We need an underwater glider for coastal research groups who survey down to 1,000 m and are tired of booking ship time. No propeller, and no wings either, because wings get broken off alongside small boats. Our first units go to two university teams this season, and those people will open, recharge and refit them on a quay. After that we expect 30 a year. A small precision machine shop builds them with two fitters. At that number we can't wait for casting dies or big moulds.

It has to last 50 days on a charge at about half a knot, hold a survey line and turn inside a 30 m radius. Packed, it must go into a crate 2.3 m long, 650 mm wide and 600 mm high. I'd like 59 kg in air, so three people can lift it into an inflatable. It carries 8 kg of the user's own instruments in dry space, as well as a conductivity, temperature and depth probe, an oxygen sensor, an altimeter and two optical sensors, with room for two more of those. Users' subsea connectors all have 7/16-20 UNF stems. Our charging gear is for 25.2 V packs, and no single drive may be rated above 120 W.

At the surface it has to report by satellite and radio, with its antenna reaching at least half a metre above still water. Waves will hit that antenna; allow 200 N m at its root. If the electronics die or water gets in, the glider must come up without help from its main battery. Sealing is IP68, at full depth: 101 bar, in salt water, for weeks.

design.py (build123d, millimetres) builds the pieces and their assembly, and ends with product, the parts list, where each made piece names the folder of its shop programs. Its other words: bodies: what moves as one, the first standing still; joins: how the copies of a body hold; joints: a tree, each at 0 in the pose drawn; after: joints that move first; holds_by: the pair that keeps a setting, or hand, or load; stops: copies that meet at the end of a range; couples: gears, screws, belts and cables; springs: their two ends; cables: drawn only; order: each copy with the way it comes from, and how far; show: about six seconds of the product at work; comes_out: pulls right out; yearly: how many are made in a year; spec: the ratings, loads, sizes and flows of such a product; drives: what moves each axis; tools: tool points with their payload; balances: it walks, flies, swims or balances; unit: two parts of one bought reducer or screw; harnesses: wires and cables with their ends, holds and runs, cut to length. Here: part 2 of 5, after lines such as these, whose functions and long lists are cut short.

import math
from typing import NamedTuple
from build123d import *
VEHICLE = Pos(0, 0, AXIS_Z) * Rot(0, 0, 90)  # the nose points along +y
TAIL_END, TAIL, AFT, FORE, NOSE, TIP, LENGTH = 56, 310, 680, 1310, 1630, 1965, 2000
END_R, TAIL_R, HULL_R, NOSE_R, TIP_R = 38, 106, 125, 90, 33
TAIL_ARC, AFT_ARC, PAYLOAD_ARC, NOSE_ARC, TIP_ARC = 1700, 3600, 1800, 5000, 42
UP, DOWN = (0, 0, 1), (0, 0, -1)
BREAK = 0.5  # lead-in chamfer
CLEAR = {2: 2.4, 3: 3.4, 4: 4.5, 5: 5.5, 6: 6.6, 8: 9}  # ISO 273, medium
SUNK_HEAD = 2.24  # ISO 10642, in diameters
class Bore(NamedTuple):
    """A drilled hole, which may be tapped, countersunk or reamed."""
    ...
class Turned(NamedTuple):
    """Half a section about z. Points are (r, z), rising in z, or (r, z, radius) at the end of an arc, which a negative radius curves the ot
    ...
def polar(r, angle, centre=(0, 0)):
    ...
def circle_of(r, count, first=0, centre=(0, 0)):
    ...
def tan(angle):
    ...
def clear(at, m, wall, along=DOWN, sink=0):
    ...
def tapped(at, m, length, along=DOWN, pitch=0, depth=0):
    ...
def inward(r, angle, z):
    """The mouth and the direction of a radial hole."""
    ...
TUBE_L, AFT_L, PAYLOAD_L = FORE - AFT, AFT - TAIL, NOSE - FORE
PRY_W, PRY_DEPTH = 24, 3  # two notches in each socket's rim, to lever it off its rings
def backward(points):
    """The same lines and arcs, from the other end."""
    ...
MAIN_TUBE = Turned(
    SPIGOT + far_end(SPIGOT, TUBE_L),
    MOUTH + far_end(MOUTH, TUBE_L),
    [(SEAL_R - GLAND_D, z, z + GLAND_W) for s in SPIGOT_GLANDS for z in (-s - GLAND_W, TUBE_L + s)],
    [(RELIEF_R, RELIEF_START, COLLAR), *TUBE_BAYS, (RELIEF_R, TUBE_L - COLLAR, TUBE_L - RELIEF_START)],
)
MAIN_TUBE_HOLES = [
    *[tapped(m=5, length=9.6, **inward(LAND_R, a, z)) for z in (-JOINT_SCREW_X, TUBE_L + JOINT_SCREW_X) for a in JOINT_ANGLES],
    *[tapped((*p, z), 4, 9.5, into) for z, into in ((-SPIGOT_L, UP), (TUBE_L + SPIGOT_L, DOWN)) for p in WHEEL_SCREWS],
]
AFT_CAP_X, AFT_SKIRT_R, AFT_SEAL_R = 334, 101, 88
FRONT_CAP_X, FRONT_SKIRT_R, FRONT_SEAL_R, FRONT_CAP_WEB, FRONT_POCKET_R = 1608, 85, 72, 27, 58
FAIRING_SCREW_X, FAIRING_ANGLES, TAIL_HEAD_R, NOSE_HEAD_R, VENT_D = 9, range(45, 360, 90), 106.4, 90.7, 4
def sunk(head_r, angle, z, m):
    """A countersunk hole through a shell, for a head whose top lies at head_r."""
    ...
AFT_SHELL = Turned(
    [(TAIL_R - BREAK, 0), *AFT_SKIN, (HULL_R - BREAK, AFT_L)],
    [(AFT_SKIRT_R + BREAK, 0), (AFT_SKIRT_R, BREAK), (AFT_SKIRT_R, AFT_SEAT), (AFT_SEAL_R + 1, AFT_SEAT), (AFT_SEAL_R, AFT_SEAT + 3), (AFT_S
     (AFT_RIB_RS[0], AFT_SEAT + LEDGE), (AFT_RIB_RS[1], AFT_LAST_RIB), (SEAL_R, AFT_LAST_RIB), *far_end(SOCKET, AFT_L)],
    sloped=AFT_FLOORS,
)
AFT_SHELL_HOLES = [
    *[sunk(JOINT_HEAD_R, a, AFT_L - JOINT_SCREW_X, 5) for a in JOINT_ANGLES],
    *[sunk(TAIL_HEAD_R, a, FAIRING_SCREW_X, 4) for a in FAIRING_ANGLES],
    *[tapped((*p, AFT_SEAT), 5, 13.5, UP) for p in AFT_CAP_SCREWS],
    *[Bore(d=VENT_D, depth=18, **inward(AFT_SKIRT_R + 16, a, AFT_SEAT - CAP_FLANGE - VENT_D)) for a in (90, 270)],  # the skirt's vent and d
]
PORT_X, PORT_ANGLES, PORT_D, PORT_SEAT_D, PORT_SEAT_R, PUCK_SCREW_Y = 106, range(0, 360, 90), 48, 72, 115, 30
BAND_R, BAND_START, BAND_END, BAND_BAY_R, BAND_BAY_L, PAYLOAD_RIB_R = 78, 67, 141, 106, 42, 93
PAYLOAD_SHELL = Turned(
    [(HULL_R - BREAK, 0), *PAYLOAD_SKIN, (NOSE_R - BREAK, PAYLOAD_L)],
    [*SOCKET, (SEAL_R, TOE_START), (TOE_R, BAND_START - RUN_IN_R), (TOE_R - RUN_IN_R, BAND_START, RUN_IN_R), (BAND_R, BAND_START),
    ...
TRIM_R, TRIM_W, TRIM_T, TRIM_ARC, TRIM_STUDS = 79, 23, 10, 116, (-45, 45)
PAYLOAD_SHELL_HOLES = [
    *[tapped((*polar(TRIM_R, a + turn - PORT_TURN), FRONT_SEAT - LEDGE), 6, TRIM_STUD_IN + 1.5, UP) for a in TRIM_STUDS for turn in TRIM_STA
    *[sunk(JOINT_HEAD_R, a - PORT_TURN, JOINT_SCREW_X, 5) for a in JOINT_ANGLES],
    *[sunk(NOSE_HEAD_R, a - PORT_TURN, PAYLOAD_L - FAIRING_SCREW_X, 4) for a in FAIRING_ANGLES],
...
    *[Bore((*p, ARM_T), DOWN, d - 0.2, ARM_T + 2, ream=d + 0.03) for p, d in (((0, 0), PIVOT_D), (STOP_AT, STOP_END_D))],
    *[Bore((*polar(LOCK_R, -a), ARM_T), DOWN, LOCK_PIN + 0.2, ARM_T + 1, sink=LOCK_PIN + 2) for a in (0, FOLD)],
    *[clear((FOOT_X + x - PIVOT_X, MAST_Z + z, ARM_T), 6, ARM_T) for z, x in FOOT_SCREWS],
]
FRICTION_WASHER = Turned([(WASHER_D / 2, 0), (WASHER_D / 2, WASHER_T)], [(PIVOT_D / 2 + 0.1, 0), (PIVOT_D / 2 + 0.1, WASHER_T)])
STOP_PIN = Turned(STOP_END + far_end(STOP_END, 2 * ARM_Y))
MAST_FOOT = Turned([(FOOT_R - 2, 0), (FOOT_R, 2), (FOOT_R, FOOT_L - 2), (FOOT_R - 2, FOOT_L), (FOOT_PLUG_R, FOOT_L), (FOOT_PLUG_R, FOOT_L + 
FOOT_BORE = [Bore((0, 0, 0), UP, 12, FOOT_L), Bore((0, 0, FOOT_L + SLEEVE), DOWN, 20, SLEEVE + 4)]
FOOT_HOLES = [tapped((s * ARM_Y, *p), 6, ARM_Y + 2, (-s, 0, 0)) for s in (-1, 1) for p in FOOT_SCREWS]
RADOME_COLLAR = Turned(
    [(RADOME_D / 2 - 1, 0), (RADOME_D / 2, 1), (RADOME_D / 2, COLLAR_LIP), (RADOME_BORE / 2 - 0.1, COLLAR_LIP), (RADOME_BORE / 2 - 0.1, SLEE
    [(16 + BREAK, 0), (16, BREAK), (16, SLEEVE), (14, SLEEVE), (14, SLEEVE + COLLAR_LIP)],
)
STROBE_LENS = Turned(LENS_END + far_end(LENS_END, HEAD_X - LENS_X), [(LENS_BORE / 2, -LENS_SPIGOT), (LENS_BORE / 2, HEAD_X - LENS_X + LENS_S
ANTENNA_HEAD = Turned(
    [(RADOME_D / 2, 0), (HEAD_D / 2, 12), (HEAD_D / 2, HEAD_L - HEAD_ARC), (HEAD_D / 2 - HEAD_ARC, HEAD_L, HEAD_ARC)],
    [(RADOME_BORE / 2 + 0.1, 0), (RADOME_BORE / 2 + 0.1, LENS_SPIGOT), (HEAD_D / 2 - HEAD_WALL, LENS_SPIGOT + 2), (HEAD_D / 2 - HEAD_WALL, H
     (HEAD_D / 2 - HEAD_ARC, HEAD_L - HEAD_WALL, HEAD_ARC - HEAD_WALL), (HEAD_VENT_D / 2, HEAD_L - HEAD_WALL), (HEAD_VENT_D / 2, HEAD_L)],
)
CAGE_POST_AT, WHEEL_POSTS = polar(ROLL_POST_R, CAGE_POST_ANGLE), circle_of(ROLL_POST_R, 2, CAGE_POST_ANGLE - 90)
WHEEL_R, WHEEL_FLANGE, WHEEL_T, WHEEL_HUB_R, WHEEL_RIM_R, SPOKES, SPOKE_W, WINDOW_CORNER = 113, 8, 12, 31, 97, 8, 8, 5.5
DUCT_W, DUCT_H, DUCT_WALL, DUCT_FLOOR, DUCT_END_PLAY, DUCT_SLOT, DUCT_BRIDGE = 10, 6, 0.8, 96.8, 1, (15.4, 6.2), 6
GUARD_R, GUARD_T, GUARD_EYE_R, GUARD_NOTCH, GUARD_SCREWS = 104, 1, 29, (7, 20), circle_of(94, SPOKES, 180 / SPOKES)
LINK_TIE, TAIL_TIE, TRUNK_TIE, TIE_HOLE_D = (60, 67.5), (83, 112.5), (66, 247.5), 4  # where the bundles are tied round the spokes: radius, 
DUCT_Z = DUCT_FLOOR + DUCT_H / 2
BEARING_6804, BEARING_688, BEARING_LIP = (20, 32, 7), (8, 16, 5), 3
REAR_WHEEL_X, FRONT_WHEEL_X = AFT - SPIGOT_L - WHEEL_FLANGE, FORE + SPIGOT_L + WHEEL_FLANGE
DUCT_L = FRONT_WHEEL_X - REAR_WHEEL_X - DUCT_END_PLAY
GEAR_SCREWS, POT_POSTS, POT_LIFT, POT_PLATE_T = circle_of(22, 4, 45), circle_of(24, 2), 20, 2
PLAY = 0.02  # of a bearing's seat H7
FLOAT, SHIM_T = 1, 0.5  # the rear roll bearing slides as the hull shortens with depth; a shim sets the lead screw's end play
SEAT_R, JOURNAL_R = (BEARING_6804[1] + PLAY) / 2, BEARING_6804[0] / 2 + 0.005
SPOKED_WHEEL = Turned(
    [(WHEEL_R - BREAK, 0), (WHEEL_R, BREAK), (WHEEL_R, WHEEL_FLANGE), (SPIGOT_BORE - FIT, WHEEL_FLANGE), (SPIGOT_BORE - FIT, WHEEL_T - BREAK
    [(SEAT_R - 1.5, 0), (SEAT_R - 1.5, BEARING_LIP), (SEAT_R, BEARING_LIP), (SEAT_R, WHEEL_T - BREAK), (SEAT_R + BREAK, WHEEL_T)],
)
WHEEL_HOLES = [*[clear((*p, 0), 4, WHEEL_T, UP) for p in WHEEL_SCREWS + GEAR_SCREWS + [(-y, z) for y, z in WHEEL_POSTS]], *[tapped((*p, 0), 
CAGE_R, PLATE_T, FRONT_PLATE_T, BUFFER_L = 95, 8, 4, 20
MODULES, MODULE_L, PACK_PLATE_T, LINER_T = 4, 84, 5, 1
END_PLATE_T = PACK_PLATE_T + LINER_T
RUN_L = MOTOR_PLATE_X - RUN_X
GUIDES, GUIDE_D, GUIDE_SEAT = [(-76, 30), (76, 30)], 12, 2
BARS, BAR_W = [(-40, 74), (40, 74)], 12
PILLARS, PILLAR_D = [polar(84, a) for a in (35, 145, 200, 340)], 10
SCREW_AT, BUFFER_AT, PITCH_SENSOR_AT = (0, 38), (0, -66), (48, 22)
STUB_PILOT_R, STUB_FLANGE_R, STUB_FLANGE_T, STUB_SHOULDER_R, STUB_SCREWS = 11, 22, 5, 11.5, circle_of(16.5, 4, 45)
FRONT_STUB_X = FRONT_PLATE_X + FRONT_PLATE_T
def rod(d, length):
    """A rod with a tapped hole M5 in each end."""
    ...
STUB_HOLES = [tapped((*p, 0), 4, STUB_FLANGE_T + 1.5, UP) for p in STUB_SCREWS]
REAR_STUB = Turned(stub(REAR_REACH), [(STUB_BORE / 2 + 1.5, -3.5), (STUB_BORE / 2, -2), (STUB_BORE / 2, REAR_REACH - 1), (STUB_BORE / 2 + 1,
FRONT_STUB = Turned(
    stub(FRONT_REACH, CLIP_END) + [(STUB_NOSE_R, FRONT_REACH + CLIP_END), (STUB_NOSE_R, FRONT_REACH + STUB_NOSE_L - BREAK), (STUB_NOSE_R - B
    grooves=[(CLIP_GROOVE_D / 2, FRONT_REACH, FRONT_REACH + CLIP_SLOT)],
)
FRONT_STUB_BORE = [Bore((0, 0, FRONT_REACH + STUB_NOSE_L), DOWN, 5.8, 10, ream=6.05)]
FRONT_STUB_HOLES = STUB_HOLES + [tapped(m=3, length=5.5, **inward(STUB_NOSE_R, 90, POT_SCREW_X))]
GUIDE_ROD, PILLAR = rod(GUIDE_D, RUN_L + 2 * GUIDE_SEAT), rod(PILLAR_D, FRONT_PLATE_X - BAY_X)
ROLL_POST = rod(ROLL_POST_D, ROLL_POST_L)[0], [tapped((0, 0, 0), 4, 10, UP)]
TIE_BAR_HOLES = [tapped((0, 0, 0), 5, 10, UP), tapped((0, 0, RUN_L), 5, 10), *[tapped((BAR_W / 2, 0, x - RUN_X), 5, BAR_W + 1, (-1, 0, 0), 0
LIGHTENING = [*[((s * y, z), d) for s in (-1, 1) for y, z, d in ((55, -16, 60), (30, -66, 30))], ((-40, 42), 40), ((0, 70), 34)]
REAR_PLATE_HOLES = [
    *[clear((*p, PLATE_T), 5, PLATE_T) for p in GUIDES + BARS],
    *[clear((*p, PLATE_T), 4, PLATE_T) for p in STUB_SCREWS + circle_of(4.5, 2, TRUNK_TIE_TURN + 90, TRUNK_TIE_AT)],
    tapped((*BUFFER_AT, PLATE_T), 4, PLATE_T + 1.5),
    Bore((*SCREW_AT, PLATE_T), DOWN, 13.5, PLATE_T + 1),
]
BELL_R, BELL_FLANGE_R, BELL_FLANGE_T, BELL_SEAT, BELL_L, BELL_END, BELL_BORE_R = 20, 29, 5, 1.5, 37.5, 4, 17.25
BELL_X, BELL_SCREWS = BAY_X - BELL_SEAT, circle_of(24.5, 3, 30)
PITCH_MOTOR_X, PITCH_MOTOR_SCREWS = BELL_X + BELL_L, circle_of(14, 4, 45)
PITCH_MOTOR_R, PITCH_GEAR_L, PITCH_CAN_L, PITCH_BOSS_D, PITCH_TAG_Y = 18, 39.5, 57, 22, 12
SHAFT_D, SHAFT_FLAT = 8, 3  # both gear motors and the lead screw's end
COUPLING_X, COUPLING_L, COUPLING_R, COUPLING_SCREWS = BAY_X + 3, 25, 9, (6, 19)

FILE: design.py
MOTOR_BELL = Turned(
    [(BELL_FLANGE_R - BREAK, 0), (BELL_FLANGE_R - 0.03, BREAK), (BELL_FLANGE_R - 0.03, BELL_FLANGE_T), (BELL_R, BELL_FLANGE_T), (BELL_R, BELL_L - BREAK), (BELL_R - BREAK, BELL_L)],
    [(BELL_BORE_R, 0), (BELL_BORE_R, BELL_L - BELL_END), (PITCH_BOSS_D / 2 + 0.05, BELL_L - BELL_END), (PITCH_BOSS_D / 2 + 0.05, BELL_L)],
)
BELL_HOLES = [
    *[clear((*p, 0), 4, BELL_FLANGE_T, UP) for p in BELL_SCREWS],
    *[clear((*p, BELL_L), 3, BELL_END) for p in PITCH_MOTOR_SCREWS],
    *[Bore(d=6, depth=5, **inward(BELL_R, 90, COUPLING_X + z - BELL_X)) for z in COUPLING_SCREWS],
]
COUPLING = Turned([(COUPLING_R - BREAK, 0), (COUPLING_R, BREAK), (COUPLING_R, COUPLING_L - BREAK), (COUPLING_R - BREAK, COUPLING_L)])
COUPLING_BORE = [Bore((0, 0, COUPLING_L), DOWN, SHAFT_D - 0.2, COUPLING_L + 3, ream=SHAFT_D + 0.03)]
COUPLING_HOLES = [tapped(m=4, length=7, **inward(COUPLING_R, 90, z)) for z in COUPLING_SCREWS]
LEAD_D, LEAD, NUT_D, NUT_L, NUT_FLANGE_D, NUT_FLANGE_T, NUT_SCREWS = 12, 2, 22, 24, 42, 5, circle_of(16, 4, 45)  # Tr12 x 2
ACTUATOR_Z, ACTUATOR_L, ACTUATOR_W = -32, 112, 64
ACTUATOR_HOLES = [(u * (ACTUATOR_L / 2 - 5), v * (ACTUATOR_W / 2 - 5)) for u in (-1, 1) for v in (-1, 1)]
CABLE_WAY_W, CABLE_WAY_Z = 66, 69
MOTOR_PLATE_WINDOWS = [((-51, 22), 30), *[((s * y, z), d) for s in (-1, 1) for y, z, d in ((75, -2, 24), (59, -32, 22), (27, -72, 24))]]
PLUG_RELIEF_Z, PLUG_RELIEF, PLUG_RELIEF_DEPTH = 6, (20, 30, 3.5), 4  # room for the battery's socket and plug when the front buffer gives
MOTOR_PLATE_HOLES = [
    *[clear((*p, 0), 5, PLATE_T, UP) for p in GUIDES + BARS + PILLARS],
    *[tapped((*p, 0), 4, PLATE_T + 1.5, UP) for p in [BUFFER_AT, *circle_of(24.5, 3, 30, SCREW_AT)]],
    *[tapped((y, ACTUATOR_Z + z, 0), 3, PLATE_T + 1.5, UP) for y, z in ACTUATOR_HOLES],
    *[tapped((PITCH_SENSOR_AT[0] + y, PITCH_SENSOR_AT[1] + z, 0), 3, PLATE_T + 1.5, UP) for y, z in SENSOR_SCREWS],
    Bore((*PITCH_SENSOR_AT, 0), UP, 5.5, PLATE_T + 1),
    Bore((*SCREW_AT, 0), UP, 13.5, PLATE_T + 1),
]
MODULE, GEAR_TEETH, PINION_TEETH, BACKLASH, GEAR_W, PINION_W, PINION_HUB, PINION_HUB_R, GEAR_HUB_R = 1, 100, 20, 0.08, 7, 8, 6, 8.5, 27
ROLL_MOTOR_AT, PINION_TURN = polar(MODULE * (GEAR_TEETH + PINION_TEETH) / 2, -54), 180 / PINION_TEETH
WORM_BOX, WORM_END, WORM_CAN_R, WORM_CAN_L, WORM_TAG_Y = (58, 40, 33), 18, 15.75, 52, 10.4
WORM_SCREWS = [(x, y) for x in (-35, 13) for y in (-15, 15)]
PINION_X = FRONT_STUB_X + 0.5
GEAR_X = PINION_X + PINION_HUB + 0.5
GEAR_L = FRONT_WHEEL_X - WHEEL_T - GEAR_X
GEAR_R, PINION_R = MODULE * (GEAR_TEETH + 2) / 2, MODULE * (PINION_TEETH + 2) / 2
ROLL_GEAR = Turned(
    [(GEAR_R, 0), (GEAR_R, GEAR_W), (GEAR_HUB_R, GEAR_W), (GEAR_HUB_R, GEAR_L), (SEAT_R - 0.03, GEAR_L), (SEAT_R - 0.03, GEAR_L + 1.7), (SEAT_R - 0.3, GEAR_L + 2)],
    [(SEAT_R - 1.75, 0), (SEAT_R - 1.75, GEAR_L + 2)],
)
GEAR_HOLES = [tapped((*p, GEAR_L), 4, 9.5, depth=GEAR_L + 1) for p in GEAR_SCREWS]
PINION = Turned([(PINION_HUB_R - BREAK, 0), (PINION_HUB_R, BREAK), (PINION_HUB_R, PINION_HUB), (PINION_R, PINION_HUB), (PINION_R, PINION_HUB + PINION_W)])
PINION_BORE = [Bore((0, 0, 0), UP, SHAFT_D - 0.2, PINION_HUB + PINION_W + 3, ream=SHAFT_D + 0.03)]
PINION_HOLES = [tapped(m=3, length=6, **inward(PINION_HUB_R, 0, PINION_HUB / 2))]
FRONT_PLATE_WINDOWS = [((0, 56), 56), ((-54, 10), 54), ((54, 10), 54)]
FRONT_PLATE_HOLES = [
    *[clear((*p, FRONT_PLATE_T), 5, FRONT_PLATE_T) for p in PILLARS],
    *[clear((*p, FRONT_PLATE_T), 4, FRONT_PLATE_T) for p in STUB_SCREWS + [CAGE_POST_AT] + [(ROLL_MOTOR_AT[0] + y, ROLL_MOTOR_AT[1] + z) for y, z in WORM_SCREWS]],
    Bore((*ROLL_MOTOR_AT, FRONT_PLATE_T), DOWN, 13.5, FRONT_PLATE_T + 1),
]
POT_X, POT_TAB, POT_REACH = FRONT_WHEEL_X + POT_LIFT + POT_PLATE_T, 7.8, 17.5

# ---- Battery, 7S4P of 4680 cells, which hang below the axis
CELL_D, CELL_L, CELL_PITCH, CELL_ROW_Z = 46, 80, 48, -56
ROW_RISE = CELL_PITCH * math.sin(math.radians(60))
CELLS = [((k - 3) * CELL_PITCH / 2, CELL_ROW_Z + (0 if k % 2 else ROW_RISE)) for k in range(7)]  # in the order of the series string
EAR = ROW_RISE / 3  # from a link's middle to the gap between three cells
LINKS = [(((a[0] + b[0]) / 2, (a[1] + b[1]) / 2), 150 if k % 2 else 210) for k, (a, b) in enumerate(zip(CELLS, CELLS[1:]))]
TABS = [(CELLS[0], 30), (CELLS[-1], 150)]
BUSES = [polar(2 * EAR, TABS[0][1], TABS[0][0]), *[polar(EAR, a, p) for p, a in LINKS], polar(2 * EAR, TABS[1][1], TABS[1][0])]  # minus, six taps, plus
STRIP_T, STRIP_W, EAR_W, MAT_T, CELL_FRAME_T, CELL_FRAME_WALL = 0.5, 14, 9, 2, 6, 4  # the strips sink into the foam mats by a quarter
STRIP_XS, CELL_FRAME_XS = (MODULE_L - MAT_T, MAT_T - STRIP_T), (12, MODULE_L - 12 - CELL_FRAME_T)  # strips on a module's front and back
# Brass tubes, drawn onto the strips' ears by rods M3. Both nuts of a rod stand clear of the pack on spring washers: one is held, the other set to 0.4 N m, for 650 N.
BUS_D, BUS_WALL, BUS_HOLE, BUS_ROD_L, BUS_PROUD, BUS_WASHER_D, BUS_WASHER_T = 5, 0.9, 3.2, 369, 2, 7, 0.6
BUS_REAR_LS = [x + END_PLATE_T + BUS_PROUD for x in STRIP_XS]
BUS_TUBE_L, BUS_END_LS = MODULE_L - STRIP_T, [MODULE_L - x - STRIP_T + END_PLATE_T + BOARD_LIFT for x in STRIP_XS]
PACK_RODS, PACK_ROD_D = [(-24, -74.5), (24, -74.5), (0, 4)], 8
PACK_ROD = rod(PACK_ROD_D, MODULES * MODULE_L + 2 * LINER_T)
PACK_R, PACK_TOP, PACK_BOTTOM = 94, 60, -83
PACK_WINDOWS, PACK_WINDOW_D = CELLS[::2], 22
BUSH_D, BUSH_L, BUSH_FLANGE_D = 14, 9, 20  # flanged bush 12 x 14 x 9, in a bore H7
FLAG_Y, FLAG_W, FLAG_TOP = -54, 10, 78  # the vane that the end switches see
LOOP_NOTCH_Y, LOOP_NOTCH_W, LOOP_NOTCH_Z = -42, 14, 34  # the way of the battery's cable
LOOP_CLIP_AT, LOOP_CLIP_D = (LOOP_NOTCH_Y, 18), 4.4
BMS_Z, BMS_L, BMS_W, BMS_NOTCH = -24, 160, 72, (24, 10)  # the notch clears the front buffer
BMS_HOLES = [(-72, 28), (72, 28), (-44, -31), (44, -31)]
PACK_REAR_HOLES = [
    *[clear((*p, PACK_PLATE_T), 5, PACK_PLATE_T) for p in PACK_RODS],
    *[Bore((*p, PACK_PLATE_T), DOWN, 12, PACK_PLATE_T + 1) for p in BUSES],
    Bore((*SCREW_AT, PACK_PLATE_T), DOWN, 16, PACK_PLATE_T + 1),
]
PACK_FRONT_HOLES = [
    *[clear((*p, PACK_PLATE_T), 5, PACK_PLATE_T) for p in PACK_RODS],
    *[Bore((*p, PACK_PLATE_T), DOWN, 12, PACK_PLATE_T + 1) for p in BUSES],
    *[tapped((y, SCREW_AT[1] + z, PACK_PLATE_T), 4, PACK_PLATE_T + 1.5) for y, z in NUT_SCREWS],
    *[tapped((*p, PACK_PLATE_T), 3, PACK_PLATE_T + 1.5) for p in [PITCH_SENSOR_AT, *[(y, BMS_Z + z) for y, z in BMS_HOLES]]],
]
BUSH_HOLES = [Bore((*p, PACK_PLATE_T), DOWN, BUSH_D - 0.25, PACK_PLATE_T + 2, ream=BUSH_D) for p in GUIDES]


# ================================================================ Shared features
BASE = (Align.CENTER, Align.CENTER, Align.MIN)
HUNG = (Align.CENTER, Align.CENTER, Align.MAX)


def half_section(shape):
    outside = shape.outside
    inside = shape.inside or [(0, outside[0][1]), (0, outside[-1][1])]
    with BuildSketch(Plane.XZ) as half:
        with BuildLine():
            ends = [[outside[k][:2], (inside[k][0], outside[k][1]), inside[k][:2]] for k in (0, -1)]
            for chain in (outside, inside, *ends):
                for a, b in zip(chain, chain[1:]):
                    if len(b) == 3 and b[2] > HULL_R:  # the long, flat arcs of the skin
                        arc = RadiusArc(a[:2], b[:2], -b[2], mode=Mode.PRIVATE)
                        Spline(*[arc @ (k / 8) for k in range(9)], tangents=(arc % 0, arc % 1))
                    elif len(b) == 3:
                        RadiusArc(a[:2], b[:2], -b[2])
                    elif a[:2] != b:
                        Line(a[:2], b)
        make_face()
        for cuts, side in ((shape.grooves, Align.MIN), (shape.bays, Align.MAX)):
            for r, start, end in cuts:
                with Locations((r, start)):
                    Rectangle(HULL_R, end - start, align=(side, Align.MIN), mode=Mode.SUBTRACT)
        for floor in shape.sloped:
            points = floor if floor[0][1] < floor[-1][1] else backward(floor)
            with BuildLine():
                for a, b in zip(points, points[1:]):
                    if len(b) == 3:
                        RadiusArc(a[:2], b[:2], -b[2])
                    else:
                        Line(a[:2], b)
                Polyline(points[-1][:2], (0, points[-1][1]), (0, points[0][1]), points[0])
            make_face(mode=Mode.SUBTRACT)
    return half.sketch


def hole_body(hole):
    """What drill, tap, reamer and countersink take out; a thread is plain, at its major diameter."""
    r, top = hole.d / 2, (hole.thread or hole.ream or hole.d) / 2
    step = hole.tapped or hole.depth - 0.5
    mouth = [(hole.sink / 2, 0), (top, hole.sink / 2 - top)] if hole.sink else [(top, 0)]
    with BuildPart() as body:
        with BuildSketch(Plane.XZ):
            Polygon((0, 0), *mouth, *([(top, step), (r, step)] if top > r else []), (r, hole.depth), (0, hole.depth + r / tan(59)), align=None)
        revolve(axis=Axis.Z)
    return Plane(hole.at, z_dir=hole.along).location * Rot(0, 0, 20) * body.part


def drill(holes):
    for hole in holes:
        add(hole_body(hole), mode=Mode.SUBTRACT)


def turned(shape, holes=()):
    with BuildPart() as piece:
        revolve(half_section(shape), Axis.Z)
        drill(holes)
    return piece.part


def barrel(r, start, end, at=(0, 0), mode=Mode.ADD):
    """A cylinder along z, added to or taken from the piece in hand."""
    add(Solid.make_cylinder(r, end - start, Plane((*at, start))), mode=mode)


def hexagon(af, z=0):
    with BuildSketch(Plane.XY.offset(z)) as flats:
        RegularPolygon(af / 2, 6, major_radius=False)
    return flats.sketch


def tooth_gaps(teeth, z):
    """The gaps of an involute gear of 20 degrees, with a tooth on +x."""
    pitch_r = MODULE * teeth / 2
    base_r, root_r, over_r = pitch_r * math.cos(math.radians(20)), pitch_r - 1.25 * MODULE, pitch_r + 1.2 * MODULE

    def flank(r):
        roll = math.acos(min(base_r / r, 1))
        return math.degrees((math.pi * MODULE / 2 + BACKLASH) / (2 * pitch_r) + math.tan(roll) - roll - tan(20) + math.radians(20))

    low = max(base_r, root_r)
    with BuildSketch() as gap:
        with BuildLine():
            for s in (-1, 1):
                ThreePointArc(*[polar(r, s * flank(r)) for r in (low, pitch_r + 0.1 * MODULE, over_r)])
                if low > root_r:
                    Line(polar(root_r, s * flank(low)), polar(low, s * flank(low)))
            for r in (root_r, over_r):
                Line(polar(r, -flank(r)), polar(r, flank(r)))
        make_face()
    with BuildSketch(Plane.XY.offset(z)) as gaps:
        with PolarLocations(0, teeth, 180 / teeth):
            add(gap.sketch)
    return gaps.sketch


def plate(outline, thickness, holes=()):
    with BuildPart() as piece:
        extrude(outline, thickness, dir=UP)
        drill(holes)
    return piece.part


# ================================================================ Hull
def make_main_tube():
    return turned(MAIN_TUBE, MAIN_TUBE_HOLES)


def pry_notches(rim):
    with BuildPart() as notches:
        with BuildSketch(Plane.XZ.shift_origin((0, 0, rim))):
            SlotOverall(PRY_W, 2 * PRY_DEPTH)
        extrude(amount=2 * HULL_R, both=True)
    return notches.part


def make_aft_shell():
    with BuildPart() as shell:
        for turn in (30, 210):
            revolve(Rot(0, 0, turn) * half_section(AFT_SHELL), Axis.Z, 180)
        add(pry_notches(AFT_L), mode=Mode.SUBTRACT)
        drill(AFT_SHELL_HOLES)
    return shell.part


def make_payload_shell():
    with BuildPart() as shell:
        revolve(half_section(PAYLOAD_SHELL), Axis.Z)
        with Locations(*[Rot(0, 0, a) * Pos(PORT_SEAT_R, 0, PORT_X) * Rot(0, 90, 0) for a in PORT_ANGLES]):
            Cylinder(PORT_SEAT_D / 2, 20, align=BASE, mode=Mode.SUBTRACT)
            Cylinder(PORT_D / 2, PORT_SEAT_R - BAND_R + 5, align=HUNG, mode=Mode.SUBTRACT)
            Cone(PORT_D / 2, PORT_D / 2 + 1.5 * tan(30), 1.5, align=HUNG, mode=Mode.SUBTRACT)  # lead-in for the O-ring
        add(pry_notches(0), mode=Mode.SUBTRACT)
        drill(PAYLOAD_SHELL_HOLES + PORT_HOLES)
    return shell.part


def make_aft_cap():
    return turned(AFT_CAP, AFT_CAP_HOLES)


def make_front_cap():
    return turned(FRONT_CAP, FRONT_CAP_HOLES)


TRIM_HOLES = [clear((*polar(TRIM_R, a), TRIM_T), 6, TRIM_T) for a in TRIM_STUDS]


def trim_weight_outline():
    with BuildSketch() as outline:
        Circle(TRIM_R + TRIM_W / 2)
        Circle(TRIM_R - TRIM_W / 2, mode=Mode.SUBTRACT)
        Polygon((0, 0), *[polar(2 * TRIM_R, s * TRIM_ARC / 2) for s in (-1, 0, 1)], align=None, mode=Mode.INTERSECT)
        fillet(outline.vertices(), 3)
    return outline.sketch


def make_trim_weight():
    return plate(trim_weight_outline(), TRIM_T, TRIM_HOLES)


def trim_plate_outline():
    with BuildSketch() as outline:
        RectangleRounded(FINE_L, FINE_W, FINE_CORNER)
        Circle(CLEAR[4] / 2, mode=Mode.SUBTRACT)
    return outline.sketch


def make_trim_plate():
    return plate(trim_plate_outline(), FINE_T)


def make_puck_blank():
    return turned(puck(BLANK_L), PUCK_HOLES)


# ================================================================ Fairings, fins and wet frames
def on_root(along, out):
    """A place on the tail fairing's slope, as (distance from its end, radius)."""
    return polar(out, ROOT_SLOPE + 90, polar(along, ROOT_SLOPE, (0, END_R)))


def fin_screws(fin):
    return [on_root(u, FIN_SCREW_H) for u in (ROOT_START + FIN_SCREW_END, fin.root - FIN_SCREW_END)]


def fin_holes(fin):
    return [clear((*p, FIN_T), 4, FIN_T) for p in [*fin_screws(fin), *[on_root(*eye) for eye in fin.eyes]]]


def fin_plane(angle):
    """A fin's middle plane on the tail fairing: x forward, y outward."""
    return Rot(0, 0, angle) * Plane.ZX.location


def fin_outline(fin):
    with BuildSketch() as outline:
        Polygon(on_root(ROOT_START, 0), on_root(fin.root, 0), *[(x - TAIL_END, fin.reach) for x in reversed(fin.tip)], align=None)
        fillet(outline.vertices().group_by(Axis.Y)[-1], fin.corner)
        fillet(outline.vertices().sort_by(Axis.Y)[:2], 3)
    return outline.sketch


def fin_blade(fin):
    with BuildPart() as blade:
        extrude(fin_outline(fin), FIN_T, dir=UP)
        fillet(blade.edges().filter_by(Plane.XY), FIN_EDGE)
        drill(fin_holes(fin))
    return blade.part


def make_side_fin():
    return fin_blade(SIDE_FIN)


def make_upright_fin():
    return fin_blade(UPRIGHT_FIN)


def radial_places(stations):
    return [Rot(0, 0, a) * Pos(20, 0, z) * Rot(0, 90, 0) for z in stations for a in FAIRING_ANGLES]


def under_hatch(depth, end=TAIL_L + FAIRING_SPIGOT):
    """A cone that lies a depth under the skin at the hatch's middle."""
    r = HATCH_R - depth / math.cos(math.radians(HATCH_SLOPE))
    return turned(Turned([(r + (z - HATCH_X) * tan(HATCH_SLOPE), z) for z in (HATCH_X - HATCH_L, end)]))


def hatch_prism(shorter, narrower):
    taper = (HATCH_WS[0] - HATCH_WS[1]) / 2 / HATCH_L
    edge = [(u, sum(HATCH_WS) / 4 - u * taper - narrower) for u in (shorter - HATCH_L / 2, HATCH_L / 2 - shorter)]
    with BuildPart() as prism:
        with BuildSketch(Plane(HATCH_PLACE)) as outline:
            Polygon(*[(u, -v) for u, v in edge], *reversed(edge), align=None)
            fillet(outline.vertices(), HATCH_CORNER - narrower)
        extrude(amount=40, both=True)
    return prism.part


def make_tail_hatch():
    with BuildPart() as hatch:
        revolve(half_section(Turned(TAIL_FAIRING.outside)), Axis.Z)
        add(hatch_prism(PRINT_GAP, PRINT_GAP), mode=Mode.INTERSECT)
        add(under_hatch(HATCH_T), mode=Mode.SUBTRACT)
        with Locations(radial_places([HATCH_X])[0]):
            Cylinder(FLOOD_D / 2, TAIL_R, align=BASE, mode=Mode.SUBTRACT)
        with Locations(*[place * Pos(0, 0, 2) for place in HATCH_SCREWS]):
            CounterSinkHole(CLEAR[4] / 2, SUNK_HEAD * 2 + 2, 2 * HATCH_T, 90)
    return hatch.part


def trim_pockets(places, within):
    """Walled recesses in the fairing in hand, each with the boss of an insert in its floor."""
    for place in places:
        with BuildPart() as wall:
            with BuildSketch(Plane(place).offset(-SKIN)):
                RectangleRounded(FINE_L + 2 * SKIN, FINE_W + 2 * SKIN, FINE_CORNER + SKIN)
            extrude(amount=2 * FINE_DEPTH)
            with Locations(place):
                Cylinder(INSERT_D / 2 + SKIN, 6.5, align=HUNG)
            add(within, mode=Mode.INTERSECT)
        with BuildPart() as recess:
            with BuildSketch(Plane(place)):
                RectangleRounded(FINE_L + 1, FINE_W + 1, FINE_CORNER)
            extrude(amount=2 * FINE_DEPTH)
            with Locations(place):
                Cylinder(INSERT_D / 2, 7, align=HUNG)
        add(wall.part)
        add(recess.part, mode=Mode.SUBTRACT)


def make_tail_fairing():
    well = Plane((0, WELL_ROOF, WELL_X - TAIL_END), x_dir=(0, 0, 1), z_dir=(0, -1, 0))
    within, flare = turned(Turned([(END_R - 1, 2), (TAIL_R - 1.5, TAIL_L, TAIL_ARC)])), DROP * tan(WELL_FLARE)
    with BuildPart() as well_wall:
        with Locations(well.offset(-ROOF_T)):
            Cone(WELL_R + 2.5, WELL_R + SKIN + flare, DROP + ROOF_T, align=BASE)
            Cone(WELL_SEAT_R + SKIN, WELL_SEAT_R + SKIN + DROP + ROOF_T, DROP + ROOF_T, align=BASE, mode=Mode.INTERSECT)
        add(within, mode=Mode.INTERSECT)
    with BuildPart() as well_room:
        Cone(WELL_R, WELL_R + flare, DROP, align=BASE)
        Cone(WELL_SEAT_R, WELL_SEAT_R + DROP, DROP, align=BASE, mode=Mode.INTERSECT)
    with BuildPart() as ledge:
        add(hatch_prism(-HATCH_LEDGE, -SKIN))
        add(under_hatch(HATCH_T + SKIN), mode=Mode.SUBTRACT)
        with Locations(*HATCH_SCREWS):
            Cylinder(INSERT_D / 2 + SKIN, HATCH_BOSS, align=HUNG)
        add(under_hatch(HATCH_T / 2, TAIL_L - 1), mode=Mode.INTERSECT)
    with BuildPart() as fairing:
        revolve(half_section(TAIL_FAIRING), Axis.Z)
        for turn in HATCH_TURNS:
            add(turn * ledge.part)
            add(turn * (hatch_prism(0, 0) - under_hatch(HATCH_T)), mode=Mode.SUBTRACT)
            add(turn * hatch_prism(HATCH_END, HATCH_LEDGE), mode=Mode.SUBTRACT)
            with Locations(*[turn * place for place in HATCH_SCREWS]):
                Cylinder(INSERT_D / 2, HATCH_BOSS + 2, align=HUNG, mode=Mode.SUBTRACT)
        trim_pockets(TAIL_POCKETS, within)
        drill([Bore(d=FLOOD_D, depth=12, **inward(TAIL_R, a, TAIL_L - 20)) for a in TAIL_DRAINS])
        drill([Bore(d=VENT_D, depth=12, **inward(TAIL_R, 90, TAIL_L - 18))])  # lets the air out of the crown
        for angle, fin in zip(range(0, 360, 90), (SIDE_FIN, UPRIGHT_FIN) * 2):
            root = Plane(fin_plane(angle) * Pos(*on_root((ROOT_START + fin.root) / 2, 0)) * Rot(0, 0, ROOT_SLOPE) * Rot(-90, 0, 0))
            chord = fin.root - ROOT_START
            with BuildSketch(root.offset(-4)):  # the rib under the slot
                SlotOverall(chord + 8, CHEEK_W - 4)
            extrude(amount=4.5)
            with BuildSketch(root.offset(-2)):  # the cheeks
                SlotOverall(chord - 2 * CHEEK_END, CHEEK_W)
            extrude(amount=CHEEK_H + 2)
            fillet(fairing.faces().filter_by(root).sort_by(Axis(root.origin, root.z_dir))[-1].edges(), 3)
            with BuildSketch(root):
                Rectangle(chord, FIN_T + 0.2)
            extrude(amount=CHEEK_H + 1, mode=Mode.SUBTRACT)
            with Locations(*[fin_plane(angle) * Pos(*p) for p in fin_screws(fin)]):
                Cylinder(CLEAR[4] / 2, CHEEK_W + 2, mode=Mode.SUBTRACT)
        add(well_wall.part)
        add(well.location * well_room.part, mode=Mode.SUBTRACT)
        extrude(well * release_neck(PRINT_GAP), -ROOF_T, mode=Mode.SUBTRACT)
        with Locations(well):
            with Locations(*WELL_VENTS):
                Cylinder(WELL_VENT_D / 2, ROOF_T, align=HUNG, mode=Mode.SUBTRACT)
        with BuildSketch():  # the hinge post's window, and the coaxial cable's
            Rectangle(POST_W + 2 * PRINT_GAP, 2 * (PIVOT_X + PRINT_GAP))
            with Locations((COAX_AT[0], COAX_AT[1] - 4)):
                SlotCenterToCenter(8, 7, rotation=90)
        extrude(amount=4, mode=Mode.SUBTRACT)
        with Locations(*radial_places(TAIL_FLOODS)):
            Cylinder(FLOOD_D / 2, TAIL_R, align=BASE, mode=Mode.SUBTRACT)
        with Locations(*radial_places([TAIL_L + FAIRING_SCREW_X])):
            Cylinder(INSERT_D / 2, TAIL_R, align=BASE, mode=Mode.SUBTRACT)
    return fairing.part


def nose_rod_at(x):
    """Where an upper rod of the nose frame passes a station."""
    return polar(NOSE_RING_R + (x - FRONT_CAP_X - FRAME_T) * tan(NOSE_ROD_TILT), NOSE_ROD_ANGLES[0])

def at(x, y=0, z=0, turn=0):
    """A piece whose own z points forward, at a station."""
    return VEHICLE * Plane((x, y, z), x_dir=(0, 1, 0), z_dir=(1, 0, 0)).location * Rot(0, 0, turn)


SHELF_PLACE = VEHICLE * Pos(PROBE_X, 0, nose_rod_at(PROBE_X)[1]) * Rot(0, PROBE_TILT, 0) * Pos(0, 0, NOSE_ROD_D / 2)
PROBE_PLACE = SHELF_PLACE * Pos(0, 0, FRAME_T)
BEAM_PLACE = Pos(0, 0, BEAM_Z) * Rot(BEAM_DIP, 0, 0)


def keyhole(r, width, length):
    with BuildSketch() as outline:
        Circle(r)
        with Locations((length / 2, 0)):
            SlotCenterToCenter(length, width)
    return outline.sketch


def make_nose_fairing():
    with BuildPart() as fairing:
        revolve(half_section(NOSE_FAIRING), Axis.Z)
        trim_pockets(NOSE_POCKETS, turned(Turned([(NOSE_R - 1.5, 0), (TIP_R - 1.5, NOSE_L, NOSE_ARC)])))
        with Locations(Pos(0, 0, NOSE_DISC_X + FRAME_T - NOSE) * BEAM_PLACE):  # the altimeter's window
            Cylinder(BEAM_WINDOW_D / 2, NOSE_R, align=BASE, mode=Mode.SUBTRACT)
        with BuildSketch(Plane(at(NOSE).inverse() * PROBE_PLACE)):  # the probe's window
            RectangleRounded(PROBE_L + 2, PROBE_W + 2, PROBE_CORNER + 1)
        extrude(amount=2 * PROBE_H, mode=Mode.SUBTRACT)
        with BuildSketch(Plane(OPTODE_SEAT).offset(-7)):  # the optode's socket, and the keyhole that runs from it to the rim
            add(keyhole(OPTODE_R + SKIN, LUG_W + 2 * SKIN, OPTODE_X))
            with Locations((OPTODE_X - 1, 0)):
                Rectangle(OPTODE_X, OPTODE_X, align=(Align.MIN, Align.CENTER), mode=Mode.SUBTRACT)
        extrude(amount=8.5)
        with BuildSketch(Plane(OPTODE_SEAT)):
            add(keyhole(OPTODE_R + PRINT_GAP, LUG_W + 2 * PRINT_GAP, OPTODE_X + 2))
        extrude(amount=2 * LUG_T, mode=Mode.SUBTRACT)
        with Locations(OPTODE_SEAT):
            Cylinder(OPTODE_R + PRINT_GAP, 8, align=HUNG, mode=Mode.SUBTRACT)
            with Locations((LUG_SCREW_X, 0)):
                Cylinder(INSERT_D / 2, 8, align=HUNG, mode=Mode.SUBTRACT)
        drill([sunk(TIP_HEAD_R, a, NOSE_L - TIP_SCREW_X, 3) for a in TIP_ANGLES])
        with Locations(*radial_places(NOSE_FLOODS)):
            Cylinder(FLOOD_D / 2, NOSE_R, align=BASE, mode=Mode.SUBTRACT)
        with Locations(*radial_places([-FAIRING_SCREW_X])):
            Cylinder(INSERT_D / 2, NOSE_R, align=BASE, mode=Mode.SUBTRACT)
    return fairing.part


def make_nose_tip():
    return turned(NOSE_TIP, [Bore(d=TIP_INSERT_D, depth=TIP_WALL + 1, **inward(TIP_SEAT_R, a, -TIP_SCREW_X)) for a in TIP_ANGLES])


def float_slot(aft_w, fore_w, end):
    """Seen from outside, with x along the float."""
    edge = [(FLOAT_START - 14, aft_w / 2), (end, fore_w / 2)]
    with BuildSketch() as outline:
        Polygon(*[(x, -y) for x, y in edge], *reversed(edge), align=None)
        fillet(outline.vertices(), 12)
    return outline.sketch


def make_nose_float():
    with BuildPart() as liner:
        revolve(half_section(NOSE_FLOAT), Axis.Z)
        for angle, (*sizes, floor) in FLOAT_SLOTS.items():
            out = (*polar(1, angle), 0)
            extrude(Plane(polar(floor, angle), x_dir=UP, z_dir=out) * float_slot(*sizes), NOSE_R, dir=out, mode=Mode.SUBTRACT)
    return liner.part


def frame_ring_outline(r):
    with BuildSketch() as outline:
        Circle(r + FRAME_RIM / 2)
        Circle(r - FRAME_RIM / 2, mode=Mode.SUBTRACT)
    return outline.sketch


def disc_outline(r, windows):
    with BuildSketch() as outline:
        Circle(r)
        for centre, d in windows:
            with Locations(centre):
                Circle(d / 2, mode=Mode.SUBTRACT)
    return outline.sketch


TAIL_RING_HOLES = [clear((*p, TAIL_PLATE_T), 5, TAIL_PLATE_T) for p in TAIL_RING_SCREWS]
NOSE_RING_HOLES = [clear((*p, FRAME_T), 5, FRAME_T) for p in NOSE_RING_SCREWS]
SHELF_HOLES = [tapped((x, 0, FRAME_T), 5, FRAME_T + 2) for x in PROBE_SCREWS]


def tail_ring_outline():
    with BuildSketch() as outline:
        add(frame_ring_outline(TAIL_RING_R))
        with Locations(*[polar(TAIL_RING_R, a) for a in TAIL_ROD_ANGLES]):
            Circle(TAIL_LOBE_R)
    return outline.sketch


def make_tail_ring():
    return plate(tail_ring_outline(), TAIL_PLATE_T, TAIL_RING_HOLES)


def make_nose_ring():
    return plate(frame_ring_outline(NOSE_RING_R), FRAME_T, NOSE_RING_HOLES)


NOSE_DISC_WINDOWS = [((0, 0), 20), *[(p, CLEAR[4]) for p in ALTIMETER_SCREWS]]


def tail_rod_r(x):
    return TAIL_RING_R - (AFT_CAP_X - TAIL_PLATE_T - x) * tan(TAIL_ROD_TILT)


def tail_disc_outline():
    with BuildSketch() as outline:
        Polygon(*[polar(tail_rod_r(TAIL_DISC_X + TAIL_PLATE_T), a) for a in TAIL_ROD_ANGLES], align=None)
        offset(amount=TAIL_LOBE_R)
        with Locations(*[(0, z) for z in POST_SCREWS]):
            Circle(CLEAR[8] / 2, mode=Mode.SUBTRACT)
    return outline.sketch


def make_tail_disc():
    return plate(tail_disc_outline(), TAIL_PLATE_T)


def make_nose_disc():
    return plate(disc_outline(NOSE_DISC_R, NOSE_DISC_WINDOWS), FRAME_T)


def frame_rod_length(span, tilt):
    return span / math.cos(math.radians(tilt))


def frame_rod(d, span, tilt):
    """Mitred, so that it stands flat on both plates."""
    length = frame_rod_length(span, tilt)
    with BuildPart() as bar:
        Cylinder(d / 2, length + d)
        for s in (-1, 1):
            split(bisect_by=Plane((0, 0, s * length / 2), z_dir=(-s * tan(tilt), 0, s)), keep=Keep.BOTTOM)
    return bar.part


def make_tail_rod():
    return frame_rod(TAIL_ROD_D, TAIL_ROD_SPAN, TAIL_ROD_TILT)


def make_nose_rod():
    return frame_rod(NOSE_ROD_D, NOSE_ROD_SPAN, NOSE_ROD_TILT)


def shelf_outline():
    edge = [(x, nose_rod_at(PROBE_X + x)[0] + NOSE_ROD_D / 2) for x in SHELF]
    with BuildSketch() as outline:
        Polygon(*[(x, -y) for x, y in edge], *reversed(edge), align=None)
        fillet(outline.vertices(), 3)
        with Locations((sum(PROBE_SCREWS) / 2, 0)):
            SlotOverall(66, 38, mode=Mode.SUBTRACT)
    return outline.sketch


def make_probe_shelf():
    return plate(shelf_outline(), FRAME_T, SHELF_HOLES)


def make_drop_weight():
    return turned(DROP_WEIGHT, DROP_WEIGHT_HOLES)


def tube(d, wall, length):
    with BuildPart() as piece:
        with BuildSketch():
            Circle(d / 2)
            Circle(d / 2 - wall, mode=Mode.SUBTRACT)
        extrude(amount=length)
    return piece.part


def make_ejector_spring():
    return tube(SPRING_D, SPRING_WIRE, SPRING_L)


# ================================================================ Antenna
def post_outline():
    """A hub that the stop pin swings round, between two shoulders."""
    r, back = STOP_D / 2, TAIL_DISC_X - PIVOT_X
    hub, seat = polar(STOP_R - r - 0.3, STOP_ANGLE), polar(r, STOP_ANGLE - 90, STOP_AT)
    corner = (seat[0] + (PIVOT_X - seat[1]) / tan(STOP_ANGLE), PIVOT_X)
    with BuildSketch() as outline:
        with BuildLine():
            RadiusArc((-math.hypot(*hub), 0), hub, math.hypot(*hub))
            RadiusArc(hub, polar(-0.3, STOP_ANGLE, seat), -r)
            Polyline(polar(-0.3, STOP_ANGLE, seat), corner, (back, PIVOT_X), (back, 0))
            mirror(about=Plane.XZ)
        make_face()
        fillet([outline.vertices().sort_by_distance((corner[0], s * PIVOT_X))[0] for s in (-1, 1)], 1)
    return outline.sketch


def make_hinge_post():
    with BuildPart() as post:
        extrude(post_outline(), POST_W, dir=UP)
        drill(POST_FACE_HOLES + POST_END_HOLES)
        with Locations((LOCK_R, 0, POST_W)):
            Cone(LOCK_PIN / 2, LOCK_PIN / 2 + 1, 1, align=HUNG, mode=Mode.SUBTRACT)  # lead-in for the lock pin
    return post.part


def make_friction_washer():
    return turned(FRICTION_WASHER)


def arm_outline():
    """Cranked, to reach from the tail's tip over the fairing."""
    path = [(0, 0), polar(ARM_KNEE, ARM_RISE), (FOOT_X - PIVOT_X, MAST_Z), (FOOT_X + FOOT_FLATS - 1 - PIVOT_X, MAST_Z)]
    ways = [math.degrees(math.atan2(b[1] - a[1], b[0] - a[0])) for a, b in zip(path, path[1:])]
    turns = list(zip(path, ways[:1] + ways, ways + ways[-1:]))
    lower, upper = [[polar(ARM_W / 2 / math.cos(math.radians(b - a) / 2), (a + b) / 2 + s, p) for p, a, b in turns] for s in (-90, 90)]
    with BuildSketch() as outline:
        Polygon(*lower, *reversed(upper), align=None)
        for corners, radius in ((lower[1:3], 14), (upper[1:3], 14 + ARM_W), ((lower[3], upper[3]), 8)):
            fillet([outline.vertices().sort_by_distance(p)[0] for p in corners], radius)
        Circle(ARM_BOSS_R)
    return outline.sketch


def make_antenna_arm():
    return plate(arm_outline(), ARM_T, ARM_HOLES)


def make_stop_pin():
    return turned(STOP_PIN)


def make_mast_foot():
    with BuildPart() as foot:
        revolve(half_section(MAST_FOOT), Axis.Z)
        with PolarLocations(ARM_Y, 2):
            Box(FOOT_R, 2 * FOOT_R, FOOT_FLATS, align=(Align.MIN, Align.CENTER, Align.MIN), mode=Mode.SUBTRACT)
        drill(FOOT_BORE + FOOT_HOLES)
    return foot.part


def make_mast():
    return tube(MAST_D, MAST_WALL, RADOME_X + SLEEVE - MAST_X)


def make_radome_collar():
    return turned(RADOME_COLLAR)


def make_radome():
    return tube(RADOME_D, (RADOME_D - RADOME_BORE) / 2, LENS_X - RADOME_X - COLLAR_LIP)


def make_strobe_lens():
    return turned(STROBE_LENS)


def make_antenna_head():
    return turned(ANTENNA_HEAD)


# ================================================================ Ballast unit
def manifold_outline():
    with BuildSketch() as outline:
        Polygon(*MANIFOLD_OUTLINE, align=None)
        fillet(outline.vertices(), MANIFOLD_CORNER)
    return outline.sketch


def make_manifold():
    with BuildPart() as block:
        extrude(manifold_outline(), MANIFOLD_T, dir=UP)
        for place in (PUMP_AT, VALVE_AT):
            barrel((CAVITY_M - CAVITY_PITCH) / 2, MANIFOLD_T - CAVITY_DEPTH, MANIFOLD_T, place, Mode.SUBTRACT)
            barrel(CAVITY_M / 2, MANIFOLD_T - CAVITY_THREAD - 1.5 * CAVITY_PITCH, MANIFOLD_T, place, Mode.SUBTRACT)
            barrel(CAVITY_SEAT_D / 2, MANIFOLD_T - CAVITY_SEAT_L, MANIFOLD_T, place, Mode.SUBTRACT)
        barrel(NECK_R, MANIFOLD_T - NECK_L - 0.5, MANIFOLD_T, RESERVOIR_AT, Mode.SUBTRACT)
        for place, d, depth, length in MANIFOLD_LEAD_INS:
            with Locations((*place, MANIFOLD_T - depth)):
                Cone(d / 2, d / 2 + length * tan(30), length, align=HUNG, mode=Mode.SUBTRACT)
        for place in MANIFOLD_SCREWS:
            barrel(MANIFOLD_SINK_D / 2, MANIFOLD_T - MANIFOLD_SINK, MANIFOLD_T, place, Mode.SUBTRACT)
        for place in BLADDER_PORTS:
            barrel(PORT_RING_D / 2, 0, PORT_RING_DEPTH, place, Mode.SUBTRACT)
        drill(MANIFOLD_FACE_HOLES + MANIFOLD_EDGE_HOLES + MANIFOLD_BACK_HOLES)
    return block.part


def make_reservoir():
    return turned(RESERVOIR)


def make_piston():
    with BuildPart() as piston:
        revolve(half_section(PISTON), Axis.Z)
        with BuildSketch(Plane.XY.offset(PISTON_FLOOR)):
            Circle(PISTON_POCKET_RS[1])
            Circle(PISTON_POCKET_RS[0], mode=Mode.SUBTRACT)
        extrude(amount=PISTON_WEB, mode=Mode.SUBTRACT)
        drill(PISTON_HOLES)
    return piston.part


def make_stay():
    return turned(STAY, STAY_HOLES)


def ballast_ring_outline():
    with BuildSketch() as window:
        Circle(RING_R - RING_RIM)
        with Locations((0, RING_SILL)):
            Rectangle(TRAY_W + 6, RING_R, align=(Align.CENTER, Align.MIN), mode=Mode.INTERSECT)
        fillet(window.vertices(), 4)
    with BuildSketch() as outline:
        add(disc_outline(RING_R, RING_WINDOWS))
        add(window.sketch, mode=Mode.SUBTRACT)
    return outline.sketch


def make_ballast_ring():
    return plate(ballast_ring_outline(), RING_T, RING_HOLES)


TRAY_BEND = RING_X + RING_T - TRAY_T - TRAY_X  # where the tabs begin to bend, at a radius of one thickness
TRAY_HOLES = [
    *[tapped((NAV_X - TRAY_X + x, y, TRAY_T), 3, TRAY_T + 1.5) for x, y in NAV_HOLES],
    *[clear((TRAY_BEND + 2 * TRAY_T, y, TRAY_SCREW_Z - MANIFOLD_TOP), 4, TRAY_T, (-1, 0, 0)) for y in (-TRAY_TAB_Y, TRAY_TAB_Y)],
]


def tray_outline(tab_end):
    with BuildSketch() as outline:
        Rectangle(TRAY_BEND - 10, TRAY_W, align=(Align.MIN, Align.CENTER))
        with Locations((0, -TRAY_W / 2)):
            Rectangle(32, 32, mode=Mode.SUBTRACT)  # clears a gallery plug
        with Locations((LEAD_NOTCH_X - TRAY_X, -TRAY_W / 2)):
            Rectangle(*LEAD_NOTCH, mode=Mode.SUBTRACT)
        fillet(outline.vertices(), 1.5)
        with Locations((TRAY_BEND - 12, -TRAY_TAB_Y), (TRAY_BEND - 12, TRAY_TAB_Y)):
            Rectangle(tab_end - TRAY_BEND + 12, TRAY_TAB_W, align=(Align.MIN, Align.CENTER))
        with Locations(*TRAY_SCREWS):
            Circle(CLEAR[4] / 2, mode=Mode.SUBTRACT)
    return outline.sketch


def make_board_tray():
    with BuildPart() as tray:
        extrude(tray_outline(TRAY_BEND), TRAY_T, dir=UP)
        with BuildSketch(Plane.XZ.offset(-TRAY_TAB_Y), Plane.XZ.offset(TRAY_TAB_Y)):
            with Locations((TRAY_BEND, -TRAY_T)):
                Circle(2 * TRAY_T)
                Circle(TRAY_T, mode=Mode.SUBTRACT)
                Rectangle(3 * TRAY_T, 3 * TRAY_T, align=Align.MIN, mode=Mode.INTERSECT)
            with Locations((TRAY_BEND + TRAY_T, -TRAY_T)):
                Rectangle(TRAY_T, TRAY_TAB_H - TRAY_T, align=(Align.MIN, Align.MAX))
        extrude(amount=TRAY_TAB_W / 2, both=True)
        drill(TRAY_HOLES)
    return tray.part


def bag_outline(inset):
    edge = [(BAG_NECK_L, BAG_W / 2), (BAG_NECK_L + BAG_L, BAG_END_W / 2)]
    with BuildSketch() as outline:
        Polygon(*[(x, -y) for x, y in edge], *reversed(edge), align=None)
        fillet(outline.vertices(), BAG_CORNER)
        if inset:
            offset(amount=-inset)
    return outline.sketch


def pillow(inset, beyond=0):
    """A bladder's outside (inset 0) or its room (inset by the wall), with its neck, which may run on beyond its mouth."""
    with BuildPart() as bag:
        extrude(bag_outline(inset), BAG_H - inset, both=True)
        fillet([edge for k in (0, -1) for edge in bag.edges().group_by(Axis.Z)[k]], BAG_H - 2.5 - inset)
        with BuildSketch(Plane.YZ.offset(-beyond)):
            Circle(BAG_NECK_R + BAG_WALL - inset)
        extrude(amount=beyond + BAG_NECK_L + BAG_H)
    return bag.part


def make_bladder():
    with BuildPart() as bladder:
        add(pillow(0))
        add(pillow(BAG_WALL), mode=Mode.SUBTRACT)
    return bladder.part


def make_bladder_nipple():
    with BuildPart() as nipple:
        revolve(half_section(NIPPLE), Axis.Z)
        extrude(hexagon(NIPPLE_AF), NIPPLE_L, both=True, mode=Mode.INTERSECT)
        drill(NIPPLE_HOLES)
    return nipple.part


# ================================================================ Roll cage
def wheel_windows():
    with BuildSketch() as windows:
        Circle(WHEEL_RIM_R)
        Circle(WHEEL_HUB_R, mode=Mode.SUBTRACT)
        with PolarLocations(WHEEL_R / 2, SPOKES):
            Rectangle(WHEEL_R, SPOKE_W, mode=Mode.SUBTRACT)
        with PolarLocations(DUCT_FLOOR - DUCT_BRIDGE, 1, 90 - 180 / SPOKES):
            Rectangle(WHEEL_R, WHEEL_R, align=(Align.MIN, Align.CENTER), mode=Mode.SUBTRACT)
        fillet(windows.vertices(), WINDOW_CORNER)
    with BuildSketch() as slotted:
        add(windows.sketch, rotation=180 / SPOKES)
        with Locations((0, DUCT_Z)):
            SlotOverall(*DUCT_SLOT)
    return slotted.sketch


def wheel_guard_outline():
    ties = [(p, TIE_HOLE_D) for r, a in (LINK_TIE, TAIL_TIE, TRUNK_TIE) for p in circle_of((SPOKE_W + TIE_HOLE_D) / 2, 2, a + 90, polar(r, a))]
    with BuildSketch() as outline:
        add(disc_outline(GUARD_R, [((0, 0), 2 * GUARD_EYE_R), *[(p, CLEAR[3]) for p in GUARD_SCREWS], *[(p, 8) for p in WHEEL_POSTS], *ties]))
        with Locations((0, GUARD_R)):
            RectangleRounded(*GUARD_NOTCH, 3, mode=Mode.SUBTRACT)
    return outline.sketch


def make_wheel_guard():
    return plate(wheel_guard_outline(), GUARD_T)


def make_cable_duct():
    with BuildPart() as duct:
        with BuildSketch():
            Rectangle(DUCT_W, DUCT_H)
            Rectangle(DUCT_W - 2 * DUCT_WALL, DUCT_H - 2 * DUCT_WALL, mode=Mode.SUBTRACT)
        extrude(amount=DUCT_L)
    return duct.part


def make_spoked_wheel():
    with BuildPart() as wheel:
        revolve(half_section(SPOKED_WHEEL), Axis.Z)
        extrude(wheel_windows(), WHEEL_T, dir=UP, mode=Mode.SUBTRACT)
        drill(WHEEL_HOLES)
    return wheel.part


def make_rear_stub():
    return turned(REAR_STUB, STUB_HOLES)


def make_front_stub():
    return turned(FRONT_STUB, FRONT_STUB_BORE + FRONT_STUB_HOLES)


ROD_SEATS = [(p, GUIDE_D + 0.05, GUIDE_SEAT) for p in GUIDES]  # centre, diameter, depth
REAR_SEATS, MOTOR_SEATS = [[(SCREW_AT, BEARING_688[1] + PLAY, BEARING_688[2] + shim), *ROD_SEATS] for shim in (SHIM_T, 0)]
PILOT_BORE = ((0, 0), 2 * STUB_PILOT_R)


def seats(rows, face, turn):
    """The bearing's and the guide rods' seats, each with its lead-in."""
    for centre, d, depth in rows:
        add(Pos(*centre, face) * Rot(turn, 0, 0) * turned(Turned([(d / 2, -depth), (d / 2, -BREAK), (d / 2 + BREAK, 0)])), mode=Mode.SUBTRACT)


def make_rear_plate():
    with BuildPart() as piece:
        extrude(disc_outline(CAGE_R, [PILOT_BORE, *LIGHTENING]), PLATE_T, dir=UP)
        Cone(STUB_PILOT_R + BREAK, STUB_PILOT_R, BREAK, align=BASE, mode=Mode.SUBTRACT)
        seats(REAR_SEATS, PLATE_T, 0)
        drill(REAR_PLATE_HOLES)
    return piece.part


def motor_plate_outline():
    with BuildSketch() as outline:
        add(disc_outline(CAGE_R, MOTOR_PLATE_WINDOWS))
        with Locations((0, CABLE_WAY_Z)):
            RectangleRounded(CABLE_WAY_W, CAGE_R, 7, align=(Align.CENTER, Align.MIN), mode=Mode.SUBTRACT)
        with Locations((0, ACTUATOR_Z + 3)):
            RectangleRounded(ACTUATOR_L - 28, ACTUATOR_W - 14, 12, mode=Mode.SUBTRACT)
    return outline.sketch


def plug_relief():
    with BuildSketch() as relief:
        with Locations((PACK_SOCKET_AT[0], PLUG_RELIEF_Z)):
            RectangleRounded(*PLUG_RELIEF)
    return relief.sketch


def make_motor_plate():
    with BuildPart() as piece:
        extrude(motor_plate_outline(), PLATE_T, dir=UP)
        extrude(plug_relief(), PLUG_RELIEF_DEPTH, dir=UP, mode=Mode.SUBTRACT)
        seats(MOTOR_SEATS, 0, 180)
        barrel(BELL_FLANGE_R, PLATE_T - BELL_SEAT, PLATE_T, SCREW_AT, Mode.SUBTRACT)
        drill(MOTOR_PLATE_HOLES)
    return piece.part

def make_front_plate():
    with BuildPart() as piece:
        extrude(disc_outline(CAGE_R, FRONT_PLATE_WINDOWS), FRONT_PLATE_T, dir=UP)
        with Locations((0, 0, FRONT_PLATE_T)):
            CounterSinkHole(STUB_PILOT_R, STUB_PILOT_R + BREAK, counter_sink_angle=90)
        drill(FRONT_PLATE_HOLES)
    return piece.part


def make_guide_rod():
    return turned(*GUIDE_ROD)


def make_pillar():
    return turned(*PILLAR)


def make_roll_post():
    return turned(*ROLL_POST)


def make_tie_bar():
    with BuildPart() as bar:
        Box(BAR_W, BAR_W, RUN_L, align=BASE)
        drill(TIE_BAR_HOLES)
    return bar.part


def make_motor_bell():
    return turned(MOTOR_BELL, BELL_HOLES)


def make_coupling():
    return turned(COUPLING, COUPLING_BORE + COUPLING_HOLES)


def make_roll_gear():
    with BuildPart() as gear:
        revolve(half_section(ROLL_GEAR), Axis.Z)
        drill(GEAR_HOLES)
        extrude(tooth_gaps(GEAR_TEETH, 0), GEAR_W, dir=UP, mode=Mode.SUBTRACT)
    return gear.part


def make_roll_pinion():
    with BuildPart() as pinion:
        revolve(half_section(PINION), Axis.Z)
        drill(PINION_BORE + PINION_HOLES)
        extrude(tooth_gaps(PINION_TEETH, PINION_HUB), PINION_W, dir=UP, mode=Mode.SUBTRACT)
    return pinion.part


def potentiometer_plate_outline():
    with BuildSketch() as outline:
        SlotCenterToCenter(math.dist(*POT_POSTS) - 6, 18)
        Circle(3.65, mode=Mode.SUBTRACT)  # bush M7
        with Locations((POT_TAB, 0)):
            Circle(1.5, mode=Mode.SUBTRACT)
        with Locations(*POT_POSTS):
            Circle(CLEAR[3] / 2, mode=Mode.SUBTRACT)
    return outline.sketch


def make_potentiometer_plate():
    return plate(potentiometer_plate_outline(), POT_PLATE_T)


# ================================================================ Battery
def round_the_cells(margin):
    with BuildSketch() as outline:
        Polygon(*[CELLS[k] for k in (0, 1, 5, 6)], align=None)
        offset(amount=CELL_D / 2 + margin)
    return outline.sketch


def cell_frame_outline():
    with BuildSketch() as outline:
        add(round_the_cells(CELL_FRAME_WALL))
        with Locations(LOOP_CLIP_AT):
            SlotOverall(24, 14, rotation=90)
            Circle(LOOP_CLIP_D / 2, mode=Mode.SUBTRACT)
            Rectangle(LOOP_CLIP_D - 1.6, 20, align=(Align.CENTER, Align.MIN), mode=Mode.SUBTRACT)
        add(round_the_cells(7 - CELL_D / 2), mode=Mode.SUBTRACT)
        for places, d in ((CELLS, CELL_D + 0.3), (PACK_RODS, PACK_ROD_D + 0.2), ([(s * y, z) for y, z in BUSES[:2] for s in (-1, 1)], 15)):
            with Locations(*places):
                Circle(d / 2, mode=Mode.SUBTRACT)
    return outline.sketch


def make_cell_frame():
    return plate(cell_frame_outline(), CELL_FRAME_T)


def cell_mat_outline():
    with BuildSketch() as outline:
        add(round_the_cells(CELL_FRAME_WALL))
        for places, d in ((BUSES, BUS_D + 0.6), (PACK_RODS, PACK_ROD_D + 0.2)):
            with Locations(*places):
                Circle(d / 2, mode=Mode.SUBTRACT)
    return outline.sketch


def make_cell_mat():
    return plate(cell_mat_outline(), MAT_T)
